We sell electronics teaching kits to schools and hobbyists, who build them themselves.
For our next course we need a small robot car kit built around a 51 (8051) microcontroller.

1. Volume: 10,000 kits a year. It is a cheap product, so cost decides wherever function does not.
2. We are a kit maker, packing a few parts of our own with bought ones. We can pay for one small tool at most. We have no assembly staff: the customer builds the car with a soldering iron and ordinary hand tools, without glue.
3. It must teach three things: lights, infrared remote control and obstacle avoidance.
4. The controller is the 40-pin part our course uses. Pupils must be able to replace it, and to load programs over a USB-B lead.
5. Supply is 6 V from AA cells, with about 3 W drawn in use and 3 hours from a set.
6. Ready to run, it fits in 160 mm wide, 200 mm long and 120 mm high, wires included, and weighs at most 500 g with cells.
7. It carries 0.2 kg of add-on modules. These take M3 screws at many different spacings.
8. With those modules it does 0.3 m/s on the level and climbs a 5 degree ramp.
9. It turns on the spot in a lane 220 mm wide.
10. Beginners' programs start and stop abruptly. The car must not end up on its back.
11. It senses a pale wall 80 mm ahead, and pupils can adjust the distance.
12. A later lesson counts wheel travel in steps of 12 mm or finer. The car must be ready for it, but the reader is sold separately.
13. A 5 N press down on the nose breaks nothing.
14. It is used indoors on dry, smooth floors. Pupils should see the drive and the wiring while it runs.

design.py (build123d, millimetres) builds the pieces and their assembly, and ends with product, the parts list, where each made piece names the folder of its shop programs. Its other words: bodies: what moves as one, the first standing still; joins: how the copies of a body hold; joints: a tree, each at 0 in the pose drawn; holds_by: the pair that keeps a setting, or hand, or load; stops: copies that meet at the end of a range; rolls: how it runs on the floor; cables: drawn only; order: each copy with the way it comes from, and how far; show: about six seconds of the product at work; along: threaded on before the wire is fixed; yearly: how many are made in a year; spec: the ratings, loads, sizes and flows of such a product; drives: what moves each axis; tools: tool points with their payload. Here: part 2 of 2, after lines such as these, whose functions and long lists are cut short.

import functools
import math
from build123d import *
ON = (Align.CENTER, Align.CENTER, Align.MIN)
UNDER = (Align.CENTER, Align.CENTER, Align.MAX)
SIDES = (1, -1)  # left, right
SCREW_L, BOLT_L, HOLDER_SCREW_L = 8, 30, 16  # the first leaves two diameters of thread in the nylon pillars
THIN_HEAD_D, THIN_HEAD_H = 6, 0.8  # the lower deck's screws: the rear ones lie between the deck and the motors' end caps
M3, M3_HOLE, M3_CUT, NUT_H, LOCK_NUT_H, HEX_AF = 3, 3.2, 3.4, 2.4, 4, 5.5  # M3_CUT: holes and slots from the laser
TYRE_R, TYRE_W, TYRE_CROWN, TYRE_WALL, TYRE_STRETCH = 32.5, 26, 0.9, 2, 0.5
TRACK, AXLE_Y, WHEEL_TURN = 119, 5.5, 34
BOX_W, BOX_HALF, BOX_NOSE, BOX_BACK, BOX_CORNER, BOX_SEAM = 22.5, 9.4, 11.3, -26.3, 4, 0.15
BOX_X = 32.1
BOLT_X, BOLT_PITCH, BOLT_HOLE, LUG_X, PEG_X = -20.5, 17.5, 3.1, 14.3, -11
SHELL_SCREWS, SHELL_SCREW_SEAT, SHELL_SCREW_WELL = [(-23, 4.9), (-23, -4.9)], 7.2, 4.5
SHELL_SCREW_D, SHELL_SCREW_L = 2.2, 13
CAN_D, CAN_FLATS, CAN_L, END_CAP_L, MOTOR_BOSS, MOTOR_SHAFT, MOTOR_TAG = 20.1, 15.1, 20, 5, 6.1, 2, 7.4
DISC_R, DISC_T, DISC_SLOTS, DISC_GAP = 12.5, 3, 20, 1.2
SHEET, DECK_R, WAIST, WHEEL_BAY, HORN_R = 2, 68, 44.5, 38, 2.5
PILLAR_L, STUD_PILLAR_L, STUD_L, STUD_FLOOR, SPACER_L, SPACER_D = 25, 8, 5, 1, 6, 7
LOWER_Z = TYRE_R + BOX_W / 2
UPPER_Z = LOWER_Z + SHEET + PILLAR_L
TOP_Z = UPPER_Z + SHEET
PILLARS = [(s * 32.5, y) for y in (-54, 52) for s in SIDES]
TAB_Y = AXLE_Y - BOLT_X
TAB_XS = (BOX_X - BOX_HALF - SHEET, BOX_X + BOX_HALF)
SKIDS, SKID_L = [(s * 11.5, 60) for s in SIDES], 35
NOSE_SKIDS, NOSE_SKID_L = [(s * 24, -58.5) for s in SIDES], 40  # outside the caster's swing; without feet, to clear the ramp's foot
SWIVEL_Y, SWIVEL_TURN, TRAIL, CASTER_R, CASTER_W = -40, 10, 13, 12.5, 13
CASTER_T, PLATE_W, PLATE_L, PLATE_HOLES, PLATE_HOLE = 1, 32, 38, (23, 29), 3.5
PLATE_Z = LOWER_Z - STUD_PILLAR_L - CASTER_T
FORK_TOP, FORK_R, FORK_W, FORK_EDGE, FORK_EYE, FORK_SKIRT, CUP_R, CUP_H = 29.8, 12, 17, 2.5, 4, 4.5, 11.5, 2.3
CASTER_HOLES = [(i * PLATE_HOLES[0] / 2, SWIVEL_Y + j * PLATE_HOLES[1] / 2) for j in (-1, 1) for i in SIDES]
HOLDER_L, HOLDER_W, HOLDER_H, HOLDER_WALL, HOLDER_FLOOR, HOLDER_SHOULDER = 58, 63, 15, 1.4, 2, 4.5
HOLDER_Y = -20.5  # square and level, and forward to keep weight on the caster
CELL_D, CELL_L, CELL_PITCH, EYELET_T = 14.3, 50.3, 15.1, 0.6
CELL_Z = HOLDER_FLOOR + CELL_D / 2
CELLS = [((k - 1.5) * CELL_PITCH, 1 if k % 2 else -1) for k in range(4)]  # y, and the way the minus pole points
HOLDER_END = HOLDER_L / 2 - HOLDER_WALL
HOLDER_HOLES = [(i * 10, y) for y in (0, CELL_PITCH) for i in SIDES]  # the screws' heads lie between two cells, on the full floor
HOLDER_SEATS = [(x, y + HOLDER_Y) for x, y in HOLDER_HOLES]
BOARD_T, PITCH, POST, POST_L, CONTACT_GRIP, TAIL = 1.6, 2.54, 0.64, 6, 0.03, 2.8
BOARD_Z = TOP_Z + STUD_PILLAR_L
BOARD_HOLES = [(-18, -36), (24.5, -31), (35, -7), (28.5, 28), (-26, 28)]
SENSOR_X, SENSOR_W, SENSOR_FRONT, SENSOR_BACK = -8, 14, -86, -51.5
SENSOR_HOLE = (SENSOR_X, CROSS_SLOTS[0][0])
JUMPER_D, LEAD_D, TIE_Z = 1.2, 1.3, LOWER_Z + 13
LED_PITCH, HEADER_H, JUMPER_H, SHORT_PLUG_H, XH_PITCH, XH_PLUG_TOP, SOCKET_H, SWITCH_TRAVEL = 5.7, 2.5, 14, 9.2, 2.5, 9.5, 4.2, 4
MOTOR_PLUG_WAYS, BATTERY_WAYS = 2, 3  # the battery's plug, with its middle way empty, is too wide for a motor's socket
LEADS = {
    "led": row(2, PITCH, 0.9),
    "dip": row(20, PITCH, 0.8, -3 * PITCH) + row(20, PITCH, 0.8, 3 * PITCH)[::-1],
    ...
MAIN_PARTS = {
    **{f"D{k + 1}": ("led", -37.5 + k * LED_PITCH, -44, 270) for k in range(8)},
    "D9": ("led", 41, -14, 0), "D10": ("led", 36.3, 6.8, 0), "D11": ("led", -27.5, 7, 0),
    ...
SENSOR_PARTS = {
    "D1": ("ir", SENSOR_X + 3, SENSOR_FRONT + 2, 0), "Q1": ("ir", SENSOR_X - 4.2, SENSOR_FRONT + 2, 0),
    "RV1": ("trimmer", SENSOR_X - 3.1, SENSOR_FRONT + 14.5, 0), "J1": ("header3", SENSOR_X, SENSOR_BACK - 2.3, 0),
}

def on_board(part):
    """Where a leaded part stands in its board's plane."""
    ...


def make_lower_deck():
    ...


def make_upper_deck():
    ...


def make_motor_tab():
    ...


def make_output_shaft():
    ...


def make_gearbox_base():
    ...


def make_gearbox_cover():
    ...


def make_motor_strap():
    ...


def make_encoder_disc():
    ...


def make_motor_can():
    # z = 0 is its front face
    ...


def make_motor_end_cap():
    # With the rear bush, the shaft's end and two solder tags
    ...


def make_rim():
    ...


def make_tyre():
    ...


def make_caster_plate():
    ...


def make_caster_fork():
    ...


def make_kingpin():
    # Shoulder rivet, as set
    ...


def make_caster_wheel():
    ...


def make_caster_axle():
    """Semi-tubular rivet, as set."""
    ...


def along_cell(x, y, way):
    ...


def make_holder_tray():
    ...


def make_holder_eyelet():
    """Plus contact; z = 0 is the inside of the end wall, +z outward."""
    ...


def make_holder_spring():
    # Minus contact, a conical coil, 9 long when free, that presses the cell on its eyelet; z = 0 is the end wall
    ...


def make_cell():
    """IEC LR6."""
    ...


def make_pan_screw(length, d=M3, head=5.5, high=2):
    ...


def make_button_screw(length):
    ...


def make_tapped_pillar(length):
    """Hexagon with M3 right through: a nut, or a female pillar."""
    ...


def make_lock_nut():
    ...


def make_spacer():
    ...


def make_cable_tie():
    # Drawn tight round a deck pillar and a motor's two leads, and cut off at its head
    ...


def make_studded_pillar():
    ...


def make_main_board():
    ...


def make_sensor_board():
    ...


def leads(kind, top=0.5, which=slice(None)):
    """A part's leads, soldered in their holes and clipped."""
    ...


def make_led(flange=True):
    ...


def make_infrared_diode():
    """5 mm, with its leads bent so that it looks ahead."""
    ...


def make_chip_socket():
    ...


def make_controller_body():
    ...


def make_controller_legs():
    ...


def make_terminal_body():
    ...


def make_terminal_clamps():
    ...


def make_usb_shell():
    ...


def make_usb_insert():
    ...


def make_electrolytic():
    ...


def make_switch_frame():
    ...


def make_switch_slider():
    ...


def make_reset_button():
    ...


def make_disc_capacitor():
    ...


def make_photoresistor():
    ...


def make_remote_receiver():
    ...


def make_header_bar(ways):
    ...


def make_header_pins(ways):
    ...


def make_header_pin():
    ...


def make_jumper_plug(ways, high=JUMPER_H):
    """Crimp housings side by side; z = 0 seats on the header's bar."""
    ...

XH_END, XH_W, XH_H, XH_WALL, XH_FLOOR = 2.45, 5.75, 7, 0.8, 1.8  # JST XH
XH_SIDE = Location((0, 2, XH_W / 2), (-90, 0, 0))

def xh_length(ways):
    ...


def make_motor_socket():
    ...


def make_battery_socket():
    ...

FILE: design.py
def make_lead_plug(ways=MOTOR_PLUG_WAYS):
    length = xh_length(ways)
    with BuildPart() as plug:
        with Locations((0, 0, XH_FLOOR)):
            Box(length - 2 * XH_WALL, XH_W - 2 * XH_WALL, XH_PLUG_TOP - XH_FLOOR, align=ON)
        with Locations((0, 0, XH_PLUG_TOP)):
            Box(length, XH_W - 1.2, 0.8, align=UNDER)
        with Locations((0, -XH_W / 2 + 0.6, 3.4)), GridLocations(length - 4, 0, 2, 1):
            Box(0.8, 0.8, 4, align=ON)  # keys
        with GridLocations(XH_PITCH, 0, ways, 1):
            Box(POST - CONTACT_GRIP, POST - CONTACT_GRIP, XH_H - 0.5, align=ON, mode=Mode.SUBTRACT)
        with Locations((0, 0, XH_PLUG_TOP)), GridLocations(XH_PITCH, 0, ways, 1):
            Box(1.8, 1.8, 3, mode=Mode.SUBTRACT)
    return plug.part


def make_trimmer_body():
    with BuildPart() as body:
        with BuildSketch(Plane.XY.offset(3.8)):
            RectangleRounded(6.4, 6.4, 0.6)
        extrude(amount=2.8)
        Cylinder(1, 8, align=ON, mode=Mode.SUBTRACT)
    return body.part


def make_trimmer_legs():
    with BuildPart() as legs:
        add(leads("trimmer", 3.8))
        with Locations(*[(x, y, 0) for x, y, _ in LEADS["trimmer"]]):
            Box(1.3, 0.64, 3.8, align=ON)
        with Locations((0, 0, 3.8)):
            Box(5.6, 5.6, 0.5, align=UNDER)
    return legs.part


def make_trimmer_rotor():
    with BuildPart() as rotor:
        with Locations((0, 0, 6.6)):
            Cylinder(3, 2, align=ON)
            Cylinder(1, 2.8, align=UNDER)
        with Locations((0, 0, 8.6)), PolarLocations(0, 2, angular_range=180):
            Box(4, 0.8, 2, mode=Mode.SUBTRACT)
    return rotor.part


# ---------------------------------------------------------------- places

FLIP = Rot(180, 0, 0)
GEARBOXES = [Plane((s * BOX_X, AXLE_Y, TYRE_R), (0, -1, 0), (s, 0, 0)).location for s in SIDES]
SHAFTS = [box * Rot(0, 0, WHEEL_TURN) for box in GEARBOXES]
WHEELS = [shaft * Pos(0, 0, TRACK / 2 - BOX_X) for shaft in SHAFTS]
MOTORS = [box * Plane((BOX_BACK, 0, 0), (0, 1, 0), (1, 0, 0)).location for box in GEARBOXES]
BOLTS = [box * Pos(BOLT_X, s * BOLT_PITCH / 2) for box in GEARBOXES for s in SIDES]
TABS = [Plane((s * (x + SHEET / 2) - SHEET / 2, TAB_Y, LOWER_Z + SHEET), (0, 1, 0), (1, 0, 0)).location for s in SIDES for x in TAB_XS]
SWIVEL = Pos(0, SWIVEL_Y)
FORK = SWIVEL * Rot(0, 0, SWIVEL_TURN)
CASTER_AXLE = FORK * Location((0, -TRAIL, CASTER_R), (0, 90, 0))
HOLDER = Location((0, HOLDER_Y, UPPER_Z - SPACER_L), (0, 180, 0))
MAIN = {ref: Pos(0, 0, BOARD_Z + BOARD_T) * on_board(part) for ref, part in MAIN_PARTS.items()}
SENSOR = {ref: Pos(0, 0, TOP_Z + BOARD_T) * on_board(part) for ref, part in SENSOR_PARTS.items()}
SENSOR_HEADERS = [SENSOR["J1"], MAIN["J6"]]
SENSOR_PLUGS = [SENSOR["J1"] * Location((0, 0, HEADER_H), (0, 0, 180)), MAIN["J6"] * Pos(0, 0, HEADER_H)]
PORT_PLUG, DRIVER_PLUG = MAIN["J7"] * Pos(0, 0, HEADER_H), MAIN["J8"] * Pos(0, 0, HEADER_H)
LEAD_PLUGS, BATTERY_PLUG = [MAIN["J4"], MAIN["J5"]], MAIN["J1"] * XH_SIDE

if __name__ == "__main__":
    tab, base, cover, strap, disc = make_motor_tab(), make_gearbox_base(), make_gearbox_cover(), make_motor_strap(), make_encoder_disc()
    shaft, can, end_cap, rim, tyre = make_output_shaft(), make_motor_can(), make_motor_end_cap(), make_rim(), make_tyre()
    screw, bolt, tapping = make_pan_screw(SCREW_L), make_button_screw(BOLT_L), make_pan_screw(SHELL_SCREW_L, SHELL_SCREW_D, 4.2, 1.8)
    low_screw, holder_screw, nut, lock_nut = make_pan_screw(SCREW_L, M3, THIN_HEAD_D, THIN_HEAD_H), make_button_screw(HOLDER_SCREW_L), make_tapped_pillar(NUT_H), make_lock_nut()
    pillar, skid, nose_skid, spacer, studded, tie = make_tapped_pillar(PILLAR_L), make_tapped_pillar(SKID_L), make_tapped_pillar(NOSE_SKID_L), make_spacer(), make_studded_pillar(), make_cable_tie()
    cell, eyelet, spring = make_cell(), make_holder_eyelet(), make_holder_spring()
    led, slim_led, diode, electrolytic, motor_socket, lead_plug = make_led(), make_led(False), make_infrared_diode(), make_electrolytic(), make_motor_socket(), make_lead_plug()
    bar, pins, sensor_bar, pin, sensor_plug = make_header_bar(4), make_header_pins(4), make_header_bar(3), make_header_pin(), make_jumper_plug(3)
    assembly = Compound(children=[
        Pos(0, 0, LOWER_Z) * make_lower_deck(),  # Lower deck-1
        Pos(0, 0, UPPER_Z) * make_upper_deck(),  # Upper deck-1
        *[Pos(x, y, LOWER_Z + SHEET) * pillar for x, y in PILLARS],  # Deck pillar
        *[Pos(x, y, LOWER_Z) * FLIP * low_screw for x, y in PILLARS],  # Lower deck screw
        *[Pos(x, y, TOP_Z) * screw for x, y in PILLARS],  # Upper deck screw
        *[Pos(x, y, TIE_Z) * tie for x, y in PILLARS[2:]],  # Cable tie
        *[Pos(x, y, LOWER_Z - SKID_L) * skid for x, y in SKIDS],  # Skid pillar
        *[Pos(x, y, LOWER_Z - NOSE_SKID_L) * nose_skid for x, y in NOSE_SKIDS],  # Nose skid
        *[Pos(x, y, LOWER_Z + SHEET) * screw for x, y in SKIDS + NOSE_SKIDS],  # Skid screw
        *[Pos(x, y, LOWER_Z - SKID_L) * FLIP * screw for x, y in SKIDS],  # Skid foot
        *[place * tab for place in TABS],  # Motor tab
        *[place * Pos(0, 0, BOX_HALF + SHEET) * bolt for place in BOLTS],  # Motor bolt
        *[place * Location((0, 0, -BOX_HALF - SHEET), (180, 0, 0)) * lock_nut for place in BOLTS],  # Motor nut
        *[place * base for place in GEARBOXES],  # Gearbox base
        *[place * cover for place in GEARBOXES],  # Gearbox cover
        *[place * Pos(x, y, SHELL_SCREW_SEAT) * tapping for place in GEARBOXES for x, y in SHELL_SCREWS],  # Shell screw
        *[place * shaft for place in SHAFTS],  # Output shaft
        *[place * can for place in MOTORS],  # Motor can
        *[place * end_cap for place in MOTORS],  # Motor end cap
        *[place * strap for place in GEARBOXES],  # Motor strap
        *[place * Pos(0, 0, -BOX_HALF - DISC_GAP - DISC_T) * disc for place in SHAFTS],  # Encoder disc
        *[place * rim for place in WHEELS],  # Rim
        *[place * tyre for place in WHEELS],  # Tyre
        SWIVEL * make_caster_plate(),  # Caster plate-1
        SWIVEL * make_kingpin(),  # Kingpin-1
        FORK * make_caster_fork(),  # Caster fork-1
        CASTER_AXLE * make_caster_axle(),  # Caster axle-1
        CASTER_AXLE * make_caster_wheel(),  # Caster wheel-1
        *[Pos(x, y, PLATE_Z + CASTER_T) * studded for x, y in CASTER_HOLES],  # Caster pillar
        *[Pos(x, y, PLATE_Z - NUT_H) * nut for x, y in CASTER_HOLES],  # Caster nut
        *[Pos(x, y, LOWER_Z + SHEET) * screw for x, y in CASTER_HOLES],  # Caster screw
        HOLDER * make_holder_tray(),  # Holder tray-1
        *[HOLDER * along_cell(-way * HOLDER_END, y, -way) * eyelet for y, way in CELLS],  # Holder eyelet
        *[HOLDER * along_cell(way * HOLDER_END, y, -way) * spring for y, way in CELLS],  # Holder spring
        *[HOLDER * along_cell(-way * (HOLDER_END - EYELET_T - CELL_L), y, -way) * cell for y, way in CELLS],  # Cell
        *[Pos(x, y, UPPER_Z - SPACER_L) * spacer for x, y in HOLDER_SEATS],  # Holder spacer
        *[HOLDER * Pos(x, y, HOLDER_FLOOR) * holder_screw for x, y in HOLDER_HOLES],  # Holder screw
        *[Pos(x, y, TOP_Z) * lock_nut for x, y in HOLDER_SEATS],  # Holder nut
        *[Pos(x, y, TOP_Z) * studded for x, y in BOARD_HOLES],  # Board pillar
        *[Pos(x, y, UPPER_Z - NUT_H) * nut for x, y in BOARD_HOLES],  # Board nut
        *[Pos(x, y, BOARD_Z + BOARD_T) * screw for x, y in BOARD_HOLES],  # Board screw
        Pos(0, 0, BOARD_Z) * make_main_board(),  # Main board-1
        *[MAIN[f"D{k}"] * slim_led for k in range(1, 9)],  # Blue LED
        *[MAIN[ref] * led for ref in ("D9", "D10", "D11")],  # Yellow LED
        *[MAIN[ref] * led for ref in ("D12", "D13")],  # White LED
        MAIN["U1"] * make_chip_socket(),  # Chip socket-1
        MAIN["U1"] * make_controller_body(),  # Controller-1
        MAIN["U1"] * make_controller_legs(),  # Controller legs-1
        MAIN["U5"] * make_remote_receiver(),  # Remote receiver-1
        MAIN["R20"] * make_photoresistor(),  # Photoresistor-1
        *[MAIN[ref] * electrolytic for ref in ("C1", "C2")],  # Electrolytic capacitor
        MAIN["C3"] * make_disc_capacitor(),  # Disc capacitor-1
        MAIN["SW1"] * make_switch_frame(),  # Power switch-1
        MAIN["SW1"] * make_switch_slider(),  # Switch slider-1
        MAIN["SW2"] * make_reset_button(),  # Reset button-1
        MAIN["J1"] * make_battery_socket(),  # Battery socket-1
        MAIN["J2"] * make_terminal_body(),  # Terminal-1
        MAIN["J2"] * make_terminal_clamps(),  # Terminal clamps-1
        MAIN["J3"] * make_usb_shell(),  # USB socket-1
        MAIN["J3"] * make_usb_insert(),  # USB insert-1
        *[MAIN[ref] * motor_socket for ref in ("J4", "J5")],  # Motor socket
        MAIN["J11"] * make_header_bar(5),  # Long header-1
        MAIN["J11"] * make_header_pins(5),  # Long header pins-1
        *[MAIN[f"J{k}"] * bar for k in range(7, 11)],  # Header
        *[MAIN[f"J{k}"] * pins for k in range(7, 11)],  # Header pins
        MAIN["J10"] * Pos(-PITCH, 0, HEADER_H) * make_jumper_plug(2, POST_L),  # Shunt-1
        PORT_PLUG * make_jumper_plug(4),  # Port plug-1
        DRIVER_PLUG * make_jumper_plug(4, SHORT_PLUG_H),  # Driver plug-1
        *[place * sensor_plug for place in SENSOR_PLUGS],  # Sensor plug
        *[place * lead_plug for place in LEAD_PLUGS],  # Lead plug
        BATTERY_PLUG * make_lead_plug(BATTERY_WAYS),  # Battery plug-1
        Pos(0, 0, TOP_Z) * make_sensor_board(),  # Sensor board-1
        SENSOR["D1"] * diode,  # Infrared emitter-1
        SENSOR["Q1"] * diode,  # Infrared receiver-1
        SENSOR["RV1"] * make_trimmer_body(),  # Trimmer-1
        SENSOR["RV1"] * make_trimmer_legs(),  # Trimmer legs-1
        SENSOR["RV1"] * make_trimmer_rotor(),  # Trimmer rotor-1
        *[place * sensor_bar for place in SENSOR_HEADERS],  # Sensor header
        *[place * Pos(x, y) * pin for place in SENSOR_HEADERS for x, y, _ in LEADS["header3"]],  # Sensor header pin
        Pos(*SENSOR_HOLE, TOP_Z + BOARD_T) * screw,  # Sensor screw-1
        Pos(*SENSOR_HOLE, UPPER_Z) * FLIP * lock_nut,  # Sensor nut-1
    ])


# ---------------------------------------------------------------- product

UP, DOWN, REAR, FRONT = [0, 0, 1], [0, 0, -1], [0, 1, 0], [0, -1, 0]


def spot(place, *local):
    return [round(v, 3) for v in (place * Pos(*local or (0, 0, 0))).position]


def way_of(place, *local):
    return [round(b - a, 3) for a, b in zip(spot(place), spot(place, *local))]


def copies(name, count, first=1):
    return [f"{name}-{k}" for k in range(first, first + count)]


def put(names, way=None, travel=20, **more):
    return {"put": [names] if isinstance(names, str) else names, **({"from": way, "travel": travel} if way else {}), **more}


def made(folder, material, finish, **more):
    return {"folder": folder, "material": material, "finish": finish, **more}


def bought(name, material, finish, grams, **more):
    return {"bought": name, "material": material, "finish": finish, "grams": grams, **more}


def m3(male, start, end):
    return {"male": male, "d": M3, "pitch": 0.5, "from": [0, 0, start], "to": [0, 0, end]}


def nylon_pillar(length):
    return bought(f"nylon hexagon standoff M3 x {length}, female-female", "nylon", "white plastic", round(0.022 * length, 2), threads=[m3(False, 0, length)])


def header(name, ways):
    sold_as = HEADER.format(ways)
    return {name: bought(sold_as, "PBT-GF30", "black plastic", 0.02 * ways), f"{name} pins": bought(sold_as, "brass", "tin", 0.04 * ways)}


def drive_side(n, side):
    """Body, joint, joins, steps and drive of one wheel with its gearmotor."""
    box, c, wheel = GEARBOXES[n - 1], lambda name: f"{name}-{n}", f"{side} wheel"
    gearmotor = [*map(c, ("Gearbox base", "Gearbox cover", "Output shaft", "Motor can", "Motor end cap", "Motor strap")), *copies("Shell screw", 2, 2 * n - 1)]
    return {"body": {wheel: [c("Output shaft"), c("Rim"), c("Tyre"), c("Encoder disc")]},
            "joint": {"name": wheel, "type": "hinge", "on": "frame", "moves": wheel, "at": spot(box), "axis": [1, 0, 0]},
            "joins": [[c("Rim"), c("Output shaft"), "press"], [c("Encoder disc"), c("Output shaft"), "press"]],
            "group": {"group": f"{side} gearmotor", "steps": [put(gearmotor), put(c("Encoder disc"), way_of(box, 0, 0, -1), 12)]},
            "drive": {"joint": wheel, "by": [c("Gearbox base"), c("Output shaft")], "rated": 0.02, "peak": 0.08, "speed": 1200, "brake": False}}


def bisectors(points):
    spans = [(b - a).normalized() for a, b in zip(points, points[1:])]
    return [(a + b).normalized() for a, b in zip(spans, spans[1:])]


def wire(finish, d, start, way, end, shift=0, deep=(), then=()):
    """A lead from one place to another, each left along its z. It runs `shift` beside its bundle's way, at first along the start's x,
    then by points of its own, and reaches `deep` into the plug at each end."""
    own = [*map(Vector, then), end.position]
    middle, across, points = [start.position, *map(Vector, way), own[0]], start.x_axis.direction, [start.position]
    for point, along in zip(middle[1:], bisectors(middle)):
        across = (across - along * across.dot(along)).normalized()
        points.append(point + across * shift)
    points += own
    ways = [start.z_axis.direction, *bisectors(points), -end.z_axis.direction]
    if deep:
        points, ways = [points[0] - ways[0] * deep[0], *points, points[-1] + ways[-1] * deep[1]], [ways[0], *ways, ways[-1]]
    return {"d": d, "finish": finish, "through": [["frame", [round(v, 2) for v in p], [round(v, 3) for v in w]] for p, w in zip(points, ways)]}


SENSOR_WAY = [(-13.5, -59, 96), (-17.5, -64, 90.5), (-17.5, -59, 83), (-17.5, -51.5, 78.5), (-23.5, -44, 77), (-30, -36, 76.5), (-38.5, -19.5, 76.5),
              (-45, -13, 81), (-43, -5, 90.5), (-34, -0.5, 97.5), (-29, 1, 101.5), (-20.5, 1, 105)]
DRIVER_WAY = [(31.5, 15, 103), (24.5, 18.5, 100.5), (20.5, 21, 98)]
MOTOR_WAYS = [[(41, 17.5, 97.5), (45.5, 7, 101), (50, -2.5, 96.5), (52, -10.5, 89), (51, -19, 82), (46, -20.5, 77.5), (41, -16, 76),
               (41, -3, 75.5), (41.5, 12.5, 76), (44.5, 22.5, 77), (46, 27, 74), (46, 29, 69.5), (47, 34, 65), (47, 43, 63.5), (42, 53, 66), (36.5, 56.5, 68.5)],
              [(-39.5, 15, 100), (-43, 7, 106.5), (-48, 0, 104.5), (-50, -4, 96.5), (-49, -4, 87), (-47, 2, 78), (-46, 12.5, 76),
               (-46, 22.5, 77), (-46, 27, 74), (-46, 29, 69.5), (-47, 34, 65), (-47, 43, 63.5), (-42, 53, 66), (-36.5, 56.5, 68.5)]]
TIED_WAY = [(1.3, 7.8), (0, 1.2), (0, 0), (0.5, -3), (1.8, -4.8), (7.2, -7.2), (8.4, -8.7), (9, -11.3)]  # behind and above the tie
TAG_WAY = [(4.4, 3.1), (2.7, 0.8)]  # behind and above a motor's tag
RED_WAY = [(-34, -44, 59.5), (-32, -47, 66.5), (-25.5, -53.5, 67), (-21.5, -63.5, 66), (-16, -63.5, 65.5), (-12.5, -55, 66.5), (-4, -44, 67.5),
           (0.5, -30, 67.5), (1.5, 6, 67.5), (2, 15, 70), (3.5, 23.5, 75.5), (3.7, 38.5, 74.5), (3.7, 40.5, 81.5)]
BLACK_WAY = [(-35, -3, 55), (-32.5, -26, 52), (-33.5, -40.5, 50.5), (-35.5, -47, 55), (-35, -44, 63.5), (-25.5, -37.5, 66.5), (-15, -31, 66.8),
             (-5, -26.5, 67.5), (-2, -17, 67.5), (-2, 6, 67.5), (-1.5, 15.5, 69.5), (-1.2, 24.5, 75.5), (-1.2, 40.5, 75), (-1.2, 42, 82.5)]


def sensor_jumper(k, colour):
    start, end = [plug * Pos(-k * PITCH, 0, JUMPER_H - 1) for plug in SENSOR_PLUGS]
    return wire(colour, JUMPER_D, start, SENSOR_WAY, end, k * (JUMPER_D + 0.1), [JUMPER_H - 1 - POST_L] * 2)


def driver_jumper(k, colour):
    return wire(colour, JUMPER_D, PORT_PLUG * Pos(k * PITCH, 0, JUMPER_H - 1), [(x + k * PITCH, y, z) for x, y, z in DRIVER_WAY], DRIVER_PLUG * Pos(k * PITCH, 0, SHORT_PLUG_H - 1),
                deep=[high - 1 - POST_L for high in (JUMPER_H, SHORT_PLUG_H)])


def motor_lead(n, s, colour):
    tag = MOTORS[n] * Location((s * MOTOR_TAG, 0, -CAN_L - END_CAP_L - 2.5), (180, 0, 0))
    x, y = PILLARS[2 + n]
    tied = [(x + s * LEAD_D / 2, y + HEX_AF / 2 + LEAD_D / 2 + back, TIE_Z + up) for back, up in TIED_WAY]
    return wire(colour, LEAD_D, LEAD_PLUGS[n] * Pos(s * XH_PITCH / 2, 0, XH_PLUG_TOP - 1), MOTOR_WAYS[n], tag, s * LEAD_D / 2, then=[*tied, *[tag.position + Vector(0, *point) for point in TAG_WAY]])


def battery_lead(s, cell, colour, way):
    return wire(colour, LEAD_D, HOLDER * along_cell(HOLDER_L / 2 - 0.5, CELLS[cell][0], 1), way, BATTERY_PLUG * Pos(s * XH_PITCH, 0, XH_PLUG_TOP - 1))


def cell_link(first, x):
    # Nickel wire from one cell's spring to its neighbour's eyelet, inside the end wall
    start, end = [HOLDER * Location((x * (HOLDER_END - 0.3), CELLS[k][0] + s * 2.8, CELL_Z), (-90 * s, 0, 0)) for k, s in ((first, 1), (first + 1, -1))]
    return wire("nickel", 0.6, start, [], end)


DRIVE_SIDES = [drive_side(1, "left"), drive_side(2, "right")]
GEARMOTOR = "TT gear motor with screwed shells, 48 : 1, 6 V, 200 rpm, 0.08 N m and 1 A at stall, double shaft"
WHEEL = "TT robot wheel 65 x 26, five spokes, rubber tyre, hub for the 5.4 shaft with two flats"
CASTER = "swivel castor 25 x 13, PP wheel, ball race, top plate 38 x 32, 10 kg"
HOLDER_SOLD_AS = "battery holder 4 x AA, 63 x 58 x 15, leads, 6 V"
CONTROLLER = "STC89C52RC 8051 microcontroller, DIP-40, 5 V"
HEADER = "pin header 1x{}, 2.54 mm pitch, straight, 3 A"
SWITCH = "slide switch DPDT 12.7 x 6, right angle, 2 A 30 V"
TERMINAL = "screw terminal 2 ways, 5 mm pitch, 10 A"
TRIMMER = "trimmer potentiometer RM065 10k"
USB = "USB-B socket, right angle, through hole"
PAN_SCREW = bought(f"cross-recessed pan head screw JIS B 1111 M3 x {SCREW_L}", "steel", "nickel", 0.65, threads=[m3(True, 0, -SCREW_L)])
STUDDED = bought(f"nylon hexagon standoff M3 x {STUD_PILLAR_L} + {STUD_L}, male-female", "nylon", "#e4e6ea plastic", 0.23, threads=[m3(True, 0, -STUD_L), m3(False, STUD_PILLAR_L, STUD_FLOOR)])
MAIN_SOLDERED = [*copies("Blue LED", 8), *copies("Yellow LED", 3), *copies("White LED", 2), "Chip socket-1", "Remote receiver-1", "Photoresistor-1", *copies("Electrolytic capacitor", 2),
                 "Disc capacitor-1", "Reset button-1", *copies("Motor socket", 2), "Battery socket-1"]
SENSOR_PINS = [copies("Sensor header pin", 3, first) for first in (1, 4)]
MAIN_UNITS = [("Power switch-1", "Switch slider-1"), ("Terminal clamps-1", "Terminal-1"), ("USB insert-1", "USB socket-1"), ("Long header pins-1", "Long header-1"),
              *zip(copies("Header pins", 4), copies("Header", 4)), (*SENSOR_PINS[1], "Sensor header-2")]
SENSOR_UNITS = [("Infrared emitter-1",), ("Infrared receiver-1",), ("Trimmer legs-1", "Trimmer-1", "Trimmer rotor-1"), (*SENSOR_PINS[0], "Sensor header-1")]
PLUGGED = [("Port plug-1", "Header pins-1"), ("Driver plug-1", "Header pins-2"), ("Shunt-1", "Header pins-4"),
           ("Lead plug-1", "Motor socket-1"), ("Lead plug-2", "Motor socket-2"), ("Battery plug-1", "Battery socket-1")]

product = {
    "name": "51 microcontroller smart car, round two-deck kit",
    "yearly": 10000,
    "pieces": {
        "Lower deck": made("lower_deck", "acrylic", "clear"),
        "Upper deck": made("upper_deck", "acrylic", "clear"),
        "Motor tab": made("motor_tab", "acrylic", "clear"),
        "Encoder disc": made("encoder_disc", "ABS", "black plastic"),
        "Main board": made("main_board", "FR4", "black mask"),
        "Sensor board": made("sensor_board", "FR4", "black mask"),
        "Gearbox base": bought(GEARMOTOR, "ABS", "#f2c500 plastic", 5.2),
        "Gearbox cover": bought(GEARMOTOR, "ABS", "#f2c500 plastic", 5.2),
        "Shell screw": bought(GEARMOTOR, "steel", "zinc steel", 0.3),
        "Output shaft": bought(GEARMOTOR, "nylon", "white plastic", 1),
        "Motor can": bought(GEARMOTOR, "steel", "zinc steel", 15.9),
        "Motor end cap": bought(GEARMOTOR, "nylon", "black plastic", 1.1),
        "Motor strap": bought(GEARMOTOR, "PET", "clear", 0.4, flexible=True),
        "Rim": bought(WHEEL, "ABS", "#ffe000 plastic", 13),
        "Tyre": bought(WHEEL, "rubber NR", "black rubber", 21),
        "Caster plate": bought(CASTER, "steel", "zinc steel", 9),
        "Caster fork": bought(CASTER, "steel", "zinc steel", 13.5),
        "Kingpin": bought(CASTER, "steel", "zinc steel", 1.8),
        "Caster axle": bought(CASTER, "steel", "zinc steel", 2.1),
        "Caster wheel": bought(CASTER, "PP", "#f0f0f2 plastic", 3),
        "Deck pillar": nylon_pillar(PILLAR_L),
        "Skid pillar": nylon_pillar(SKID_L),
        "Nose skid": nylon_pillar(NOSE_SKID_L),
        "Skid foot": bought(f"nylon pan head screw M3 x {SCREW_L}", "nylon", "white plastic", 0.1, threads=[m3(True, 0, -SCREW_L)]),
        "Holder spacer": bought(f"round spacer M3 x {SPACER_L}, bore 3.2, outside {SPACER_D}, nylon", "nylon", "black plastic", 0.2),
        "Cable tie": bought("cable tie 2.5 x 100, nylon", "nylon", "white plastic", 0.15, flexible=True),
        "Caster pillar": STUDDED,
        "Board pillar": STUDDED,
        "Lower deck screw": bought(f"cross-recessed thin head screw M3 x {SCREW_L}, head {THIN_HEAD_D} x {THIN_HEAD_H}", "steel", "blackened steel", 0.55, threads=[m3(True, 0, -SCREW_L)]),
        **{name: PAN_SCREW for name in ("Upper deck screw", "Caster screw", "Skid screw", "Board screw", "Sensor screw")},
        "Motor bolt": {"bought": f"ISO7380 M3x{BOLT_L}", "finish": "nickel"},  # a low head, to clear the rim
        "Holder screw": {"bought": f"ISO7380 M3x{HOLDER_SCREW_L}"},  # drawn up to 0.1 N m, which is 10 MPa on the holder's floor
        "Holder nut": {"bought": "ISO10511 M3", "finish": "blackened steel"},
        **{name: {"bought": "ISO10511 M3", "finish": "nickel"} for name in ("Motor nut", "Sensor nut")},
        **{name: {"bought": "ISO4032 M3", "finish": "nickel"} for name in ("Caster nut", "Board nut")},
        "Holder tray": bought(HOLDER_SOLD_AS, "PP", "black plastic", 12),
        "Holder eyelet": bought(HOLDER_SOLD_AS, "brass", "brass", 0.2),
        "Holder spring": bought(HOLDER_SOLD_AS, "spring steel", "nickel", 0.2, flexible=True),
        "Cell": {"bought": "CELL AA", "finish": "#26262a paint", "grams": 23},
        "Blue LED": bought("blue LED 5 mm, flangeless, 3 V 20 mA", "epoxy", "#0a6fe0 plastic", 0.3),
        "Yellow LED": bought("yellow-green LED 5 mm, 2 V 20 mA", "epoxy", "#c6d23a plastic", 0.3),
        "White LED": bought("white LED 5 mm, water clear, 3 V 20 mA", "epoxy", "clear", 0.3),
        "Infrared emitter": bought("infrared LED 5 mm, 940 nm, 50 mA", "epoxy", "clear", 0.3),
        "Infrared receiver": bought("infrared phototransistor 5 mm, 940 nm", "epoxy", "#0c0c18 plastic", 0.3),
        "Chip socket": bought("DIP-40 socket, 15.24 mm rows", "PBT-GF30", "black plastic", 3),
        "Controller": bought(CONTROLLER, "epoxy", "#2a2a2e plastic", 5.5),
        "Controller legs": bought(CONTROLLER, "copper", "tin", 0.6),
        "Remote receiver": bought("infrared remote receiver TSOP34838, 38 kHz, 5 V", "epoxy", "black plastic", 0.4),
        "Photoresistor": bought("photoresistor GL5528, 5 mm", "ceramic", "#d8d2cc plastic", 0.2),
        "Electrolytic capacitor": bought("electrolytic capacitor 1000 uF 16 V, radial, 10 x 17", "aluminium", "#101218 plastic", 2.2),
        "Disc capacitor": bought("ceramic disc capacitor 100 nF 50 V", "ceramic", "#d2622a plastic", 0.1),
        "Power switch": bought(SWITCH, "steel", "nickel", 0.9),
        "Switch slider": bought(SWITCH, "acetal (POM)", "black plastic", 0.15),
        "Reset button": bought("tact switch 6 x 6 x 5, 50 mA", "nylon", "black plastic", 0.3),
        "Terminal": bought(TERMINAL, "PA6", "#0a5fd0 plastic", 0.5),
        "Terminal clamps": bought(TERMINAL, "brass", "nickel", 1.2),
        "USB socket": bought(USB, "brass", "nickel", 1.9),
        "USB insert": bought(USB, "PBT-GF30", "white plastic", 1.8),
        "Motor socket": bought("JST XH socket, 2 ways, upright, 3 A", "PA6", "white plastic", 0.25),
        "Battery socket": bought("JST XH socket, 3 ways, side entry, 3 A", "PA6", "white plastic", 0.4),
        "Battery plug": bought("JST XH plug, 3 ways, keyed, 3 A", "PA6", "white plastic", 0.3),
        "Lead plug": bought("JST XH plug, 2 ways, keyed, 3 A", "PA6", "white plastic", 0.25),
        **header("Long header", 5), **header("Header", 4),
        "Sensor header": bought(HEADER.format(3), "PBT-GF30", "black plastic", 0.06),
        "Sensor header pin": bought(HEADER.format(3), "brass", "tin", 0.04),
        "Sensor plug": bought("jumper plug, 3 ways, 2.54 mm", "PA6", "black plastic", 0.4),
        "Port plug": bought("jumper plug, 4 ways, 2.54 mm", "PA6", "black plastic", 0.5),
        "Driver plug": bought("short jumper plug, 4 ways, 2.54 mm", "PA6", "black plastic", 0.4),
        "Shunt": bought("header shunt, 2.54 mm", "PA6", "black plastic", 0.1),
        "Trimmer": bought(TRIMMER, "PA6", "#0a5fd0 plastic", 0.15),
        "Trimmer legs": bought(TRIMMER, "steel", "tin", 0.2),
        "Trimmer rotor": bought(TRIMMER, "PA6", "white plastic", 0.07),
    },
    "bodies": {
        "frame": ["Lower deck-1"],
        **DRIVE_SIDES[0]["body"], **DRIVE_SIDES[1]["body"],
        "caster fork": ["Caster fork-1", "Caster axle-1"],
        "caster wheel": ["Caster wheel-1"],
        "switch slider": ["Switch slider-1"],
    },
    "joins": [
        *[join for side in DRIVE_SIDES for join in side["joins"]],
        *[[name, "Main board-1", "solder"] for name in MAIN_SOLDERED + [unit[0] for unit in MAIN_UNITS]],
        *[[unit[0], "Sensor board-1", "solder"] for unit in SENSOR_UNITS],
        *[[pin, board, "solder"] for pins, board in zip(SENSOR_PINS, ("Sensor board-1", "Main board-1")) for pin in pins[1:]],
        *[[pin, f"Sensor header-{k}", "press"] for k, pins in enumerate(SENSOR_PINS, 1) for pin in pins],
        ["Controller legs-1", "Chip socket-1", "press"],
        *[[pins, bar, "press"] for pins, bar in zip(copies("Header pins", 4), copies("Header", 4))],
        *[[f"Sensor plug-{k}", pin, "press"] for k, pins in enumerate(SENSOR_PINS, 1) for pin in pins],
        *[[*pair, "press"] for pair in PLUGGED],
        *[[name, "Holder tray-1", "snap"] for name in copies("Cell", 4)],  # each cell is gripped end to end between its spring and eyelet
        *[[f"Cable tie-{n}", f"Deck pillar-{n + 2}", "tie"] for n in (1, 2)],
    ],
    "joints": [
        *[side["joint"] for side in DRIVE_SIDES],
        {"name": "caster swivel", "type": "hinge", "on": "frame", "moves": "caster fork", "at": spot(FORK, 0, 0, FORK_TOP), "axis": UP},
        {"name": "caster wheel", "type": "hinge", "on": "caster fork", "moves": "caster wheel", "at": spot(CASTER_AXLE), "axis": way_of(CASTER_AXLE, 0, 0, 1)},
        {"name": "power", "type": "slide", "on": "frame", "moves": "switch slider", "at": spot(MAIN["SW1"], 0, -1, 2.4), "axis": REAR, "range": [0, SWITCH_TRAVEL], "holds_by": ["Switch slider-1", "Power switch-1"]},
    ],
    "stops": [{"joint": "power", "at": end, "between": ["Switch slider-1", "Power switch-1"]} for end in (0, SWITCH_TRAVEL)],
    "drives": [side["drive"] for side in DRIVE_SIDES],
    "tools": [{"on": "Upper deck-1", "at": [0, 0, TOP_Z], "payload_kg": 0.2}],
    "rolls": {"along": FRONT, "wheels": [["left wheel", "Tyre-1"], ["right wheel", "Tyre-2"], ["caster wheel", "Caster wheel-1"]]},
    # Rails: 6 V from four AA cells, by the red and black leads to the three-way J1, through a resettable fuse (holds 0.9 A, trips at 1.8 A) with a reverse diode and one pole of the 2 A power switch, which is the stop;
    #        0.5 A running, 2 A with both motors stalled. The terminal J2 passes it on to modules. The cells are changed with the upper deck's four screws out, a spanner holding each pillar.
    #        5 V, 0.15 A, from the regulator U3, or from USB through a diode and the switch's other pole: controller, lights, remote receiver, sensor.
    #        The serial bridge, 15 mA, lies between that diode and the switch: its port stays open while the controller is switched off and on to load a program.
    # Left motor: TB6612 bridge A (1.2 A, 3.2 A peak), socket J4, white and pink pair. Right motor: bridge B, socket J5, white and pink pair.
    # Each pair is threaded up through the rear side slot before its contacts go into the plug, and slides back through it when the deck is lifted.
    # Driver inputs: P2.0 to P2.3 on J7, by four jumpers to J8. Obstacle sensor: green (signal to P3.2), yellow (0 V) and orange (5 V) jumpers to J6.
    # Starts and stops are ramped by PWM on these inputs. There are no brakes, and the encoder discs have no readers.
    "cables": [
        *[sensor_jumper(k - 1, colour) for k, colour in enumerate(("#f58a3c pvc", "#f7d82a pvc", "#2fbf8f pvc"))],
        *[driver_jumper(k - 1.5, colour) for k, colour in enumerate(("#a97f78 pvc", "#ee3355 pvc", "#f58a3c pvc", "#f7d82a pvc"))],
        *[motor_lead(n, s, colour) for n in (0, 1) for s, colour in zip(SIDES, ("#f2f0f4 pvc", "#f0b4c8 pvc"))],
        battery_lead(1, 0, "#d8202c pvc", RED_WAY), battery_lead(-1, 3, "black pvc", BLACK_WAY),
        cell_link(0, -1), cell_link(1, 1), cell_link(2, -1),
    ],
    "order": [
        *[side["group"] for side in DRIVE_SIDES],
        {"group": "caster", "steps": [
            put(["Caster plate-1", "Kingpin-1", "Caster fork-1", "Caster axle-1", "Caster wheel-1"]),
            put(copies("Caster nut", 4)[::2], [1, 0, 0], 10), put(copies("Caster nut", 4)[1::2], [-1, 0, 0], 10), put(copies("Caster pillar", 4), UP, 10)]},
        {"group": "main board", "steps": [
            put("Main board-1"), put(MAIN_SOLDERED[::2], UP), put(MAIN_SOLDERED[1::2], UP), *[put(list(unit), UP) for unit in MAIN_UNITS], put(["Controller-1", "Controller legs-1"], UP), put("Shunt-1", UP)]},
        {"group": "sensor", "steps": [put("Sensor board-1"), *[put(list(unit), UP) for unit in SENSOR_UNITS]]},
        {"group": "upper deck", "steps": [
            put("Upper deck-1"), put(copies("Board pillar", 5), UP, 10), put(copies("Board nut", 5), DOWN, 8),
            put("@sensor", UP), put("Sensor screw-1", UP), put("Sensor nut-1", DOWN, 8),
            put(copies("Holder spacer", 4), DOWN, 10), put(["Holder tray-1", *copies("Holder eyelet", 4), *copies("Holder spring", 4)], DOWN),
            put(copies("Holder screw", 4), DOWN, 30), put(copies("Holder nut", 4), UP, 8), put(copies("Cell", 4), DOWN),
            put("@main board", UP), put(copies("Board screw", 5), UP)]},
        put("Lower deck-1"), put(copies("Deck pillar", 4), UP), put(copies("Lower deck screw", 4), DOWN), put(copies("Motor tab", 4), UP, 30),
        put("@left gearmotor", DOWN, 30), put("@right gearmotor", DOWN, 30),
        put(copies("Motor bolt", 2), [1, 0, 0], 35), put(copies("Motor nut", 2), [-1, 0, 0], 8), put(copies("Motor bolt", 2, 3), [-1, 0, 0], 35), put(copies("Motor nut", 2, 3), [1, 0, 0], 8),
        put("@caster", DOWN), put(copies("Caster screw", 4), UP),
        put([*copies("Skid pillar", 2), *copies("Nose skid", 2)], DOWN), put(copies("Skid screw", 4), UP), put(copies("Skid foot", 2), DOWN),
        put("@upper deck", UP, 40), put(copies("Upper deck screw", 4), UP),
        put([*copies("Sensor plug", 2), "Port plug-1", "Driver plug-1", *copies("Lead plug", 2)], UP), put("Battery plug-1", REAR), put(copies("Cable tie", 2), in_place="tied"),
        put(["Rim-1", "Tyre-1"], [1, 0, 0]), put(["Rim-2", "Tyre-2"], [-1, 0, 0]),
    ],
    "show": [
        {"move": {"power": SWITCH_TRAVEL}, "seconds": 0.4}, {"light": True, "seconds": 0.3},
        {"move": {"roll": 40, "caster swivel": 180 - SWIVEL_TURN}, "seconds": 0.8}, {"move": {"roll": 260}, "seconds": 1.6},
        {"move": {"roll": 220, "caster swivel": 360 - SWIVEL_TURN}, "seconds": 0.8}, {"move": {"roll": 0}, "seconds": 1.6},
    ],
    "spec": {"size": [145, 164, 100], "grams": 430, "volts": 6, "watts": 3, "run_hours": 3,
             "loads": [{"on": "Sensor board-1", "newtons": 5, "way": DOWN, "at": [SENSOR_X, SENSOR_FRONT, TOP_Z + BOARD_T]}]},
}
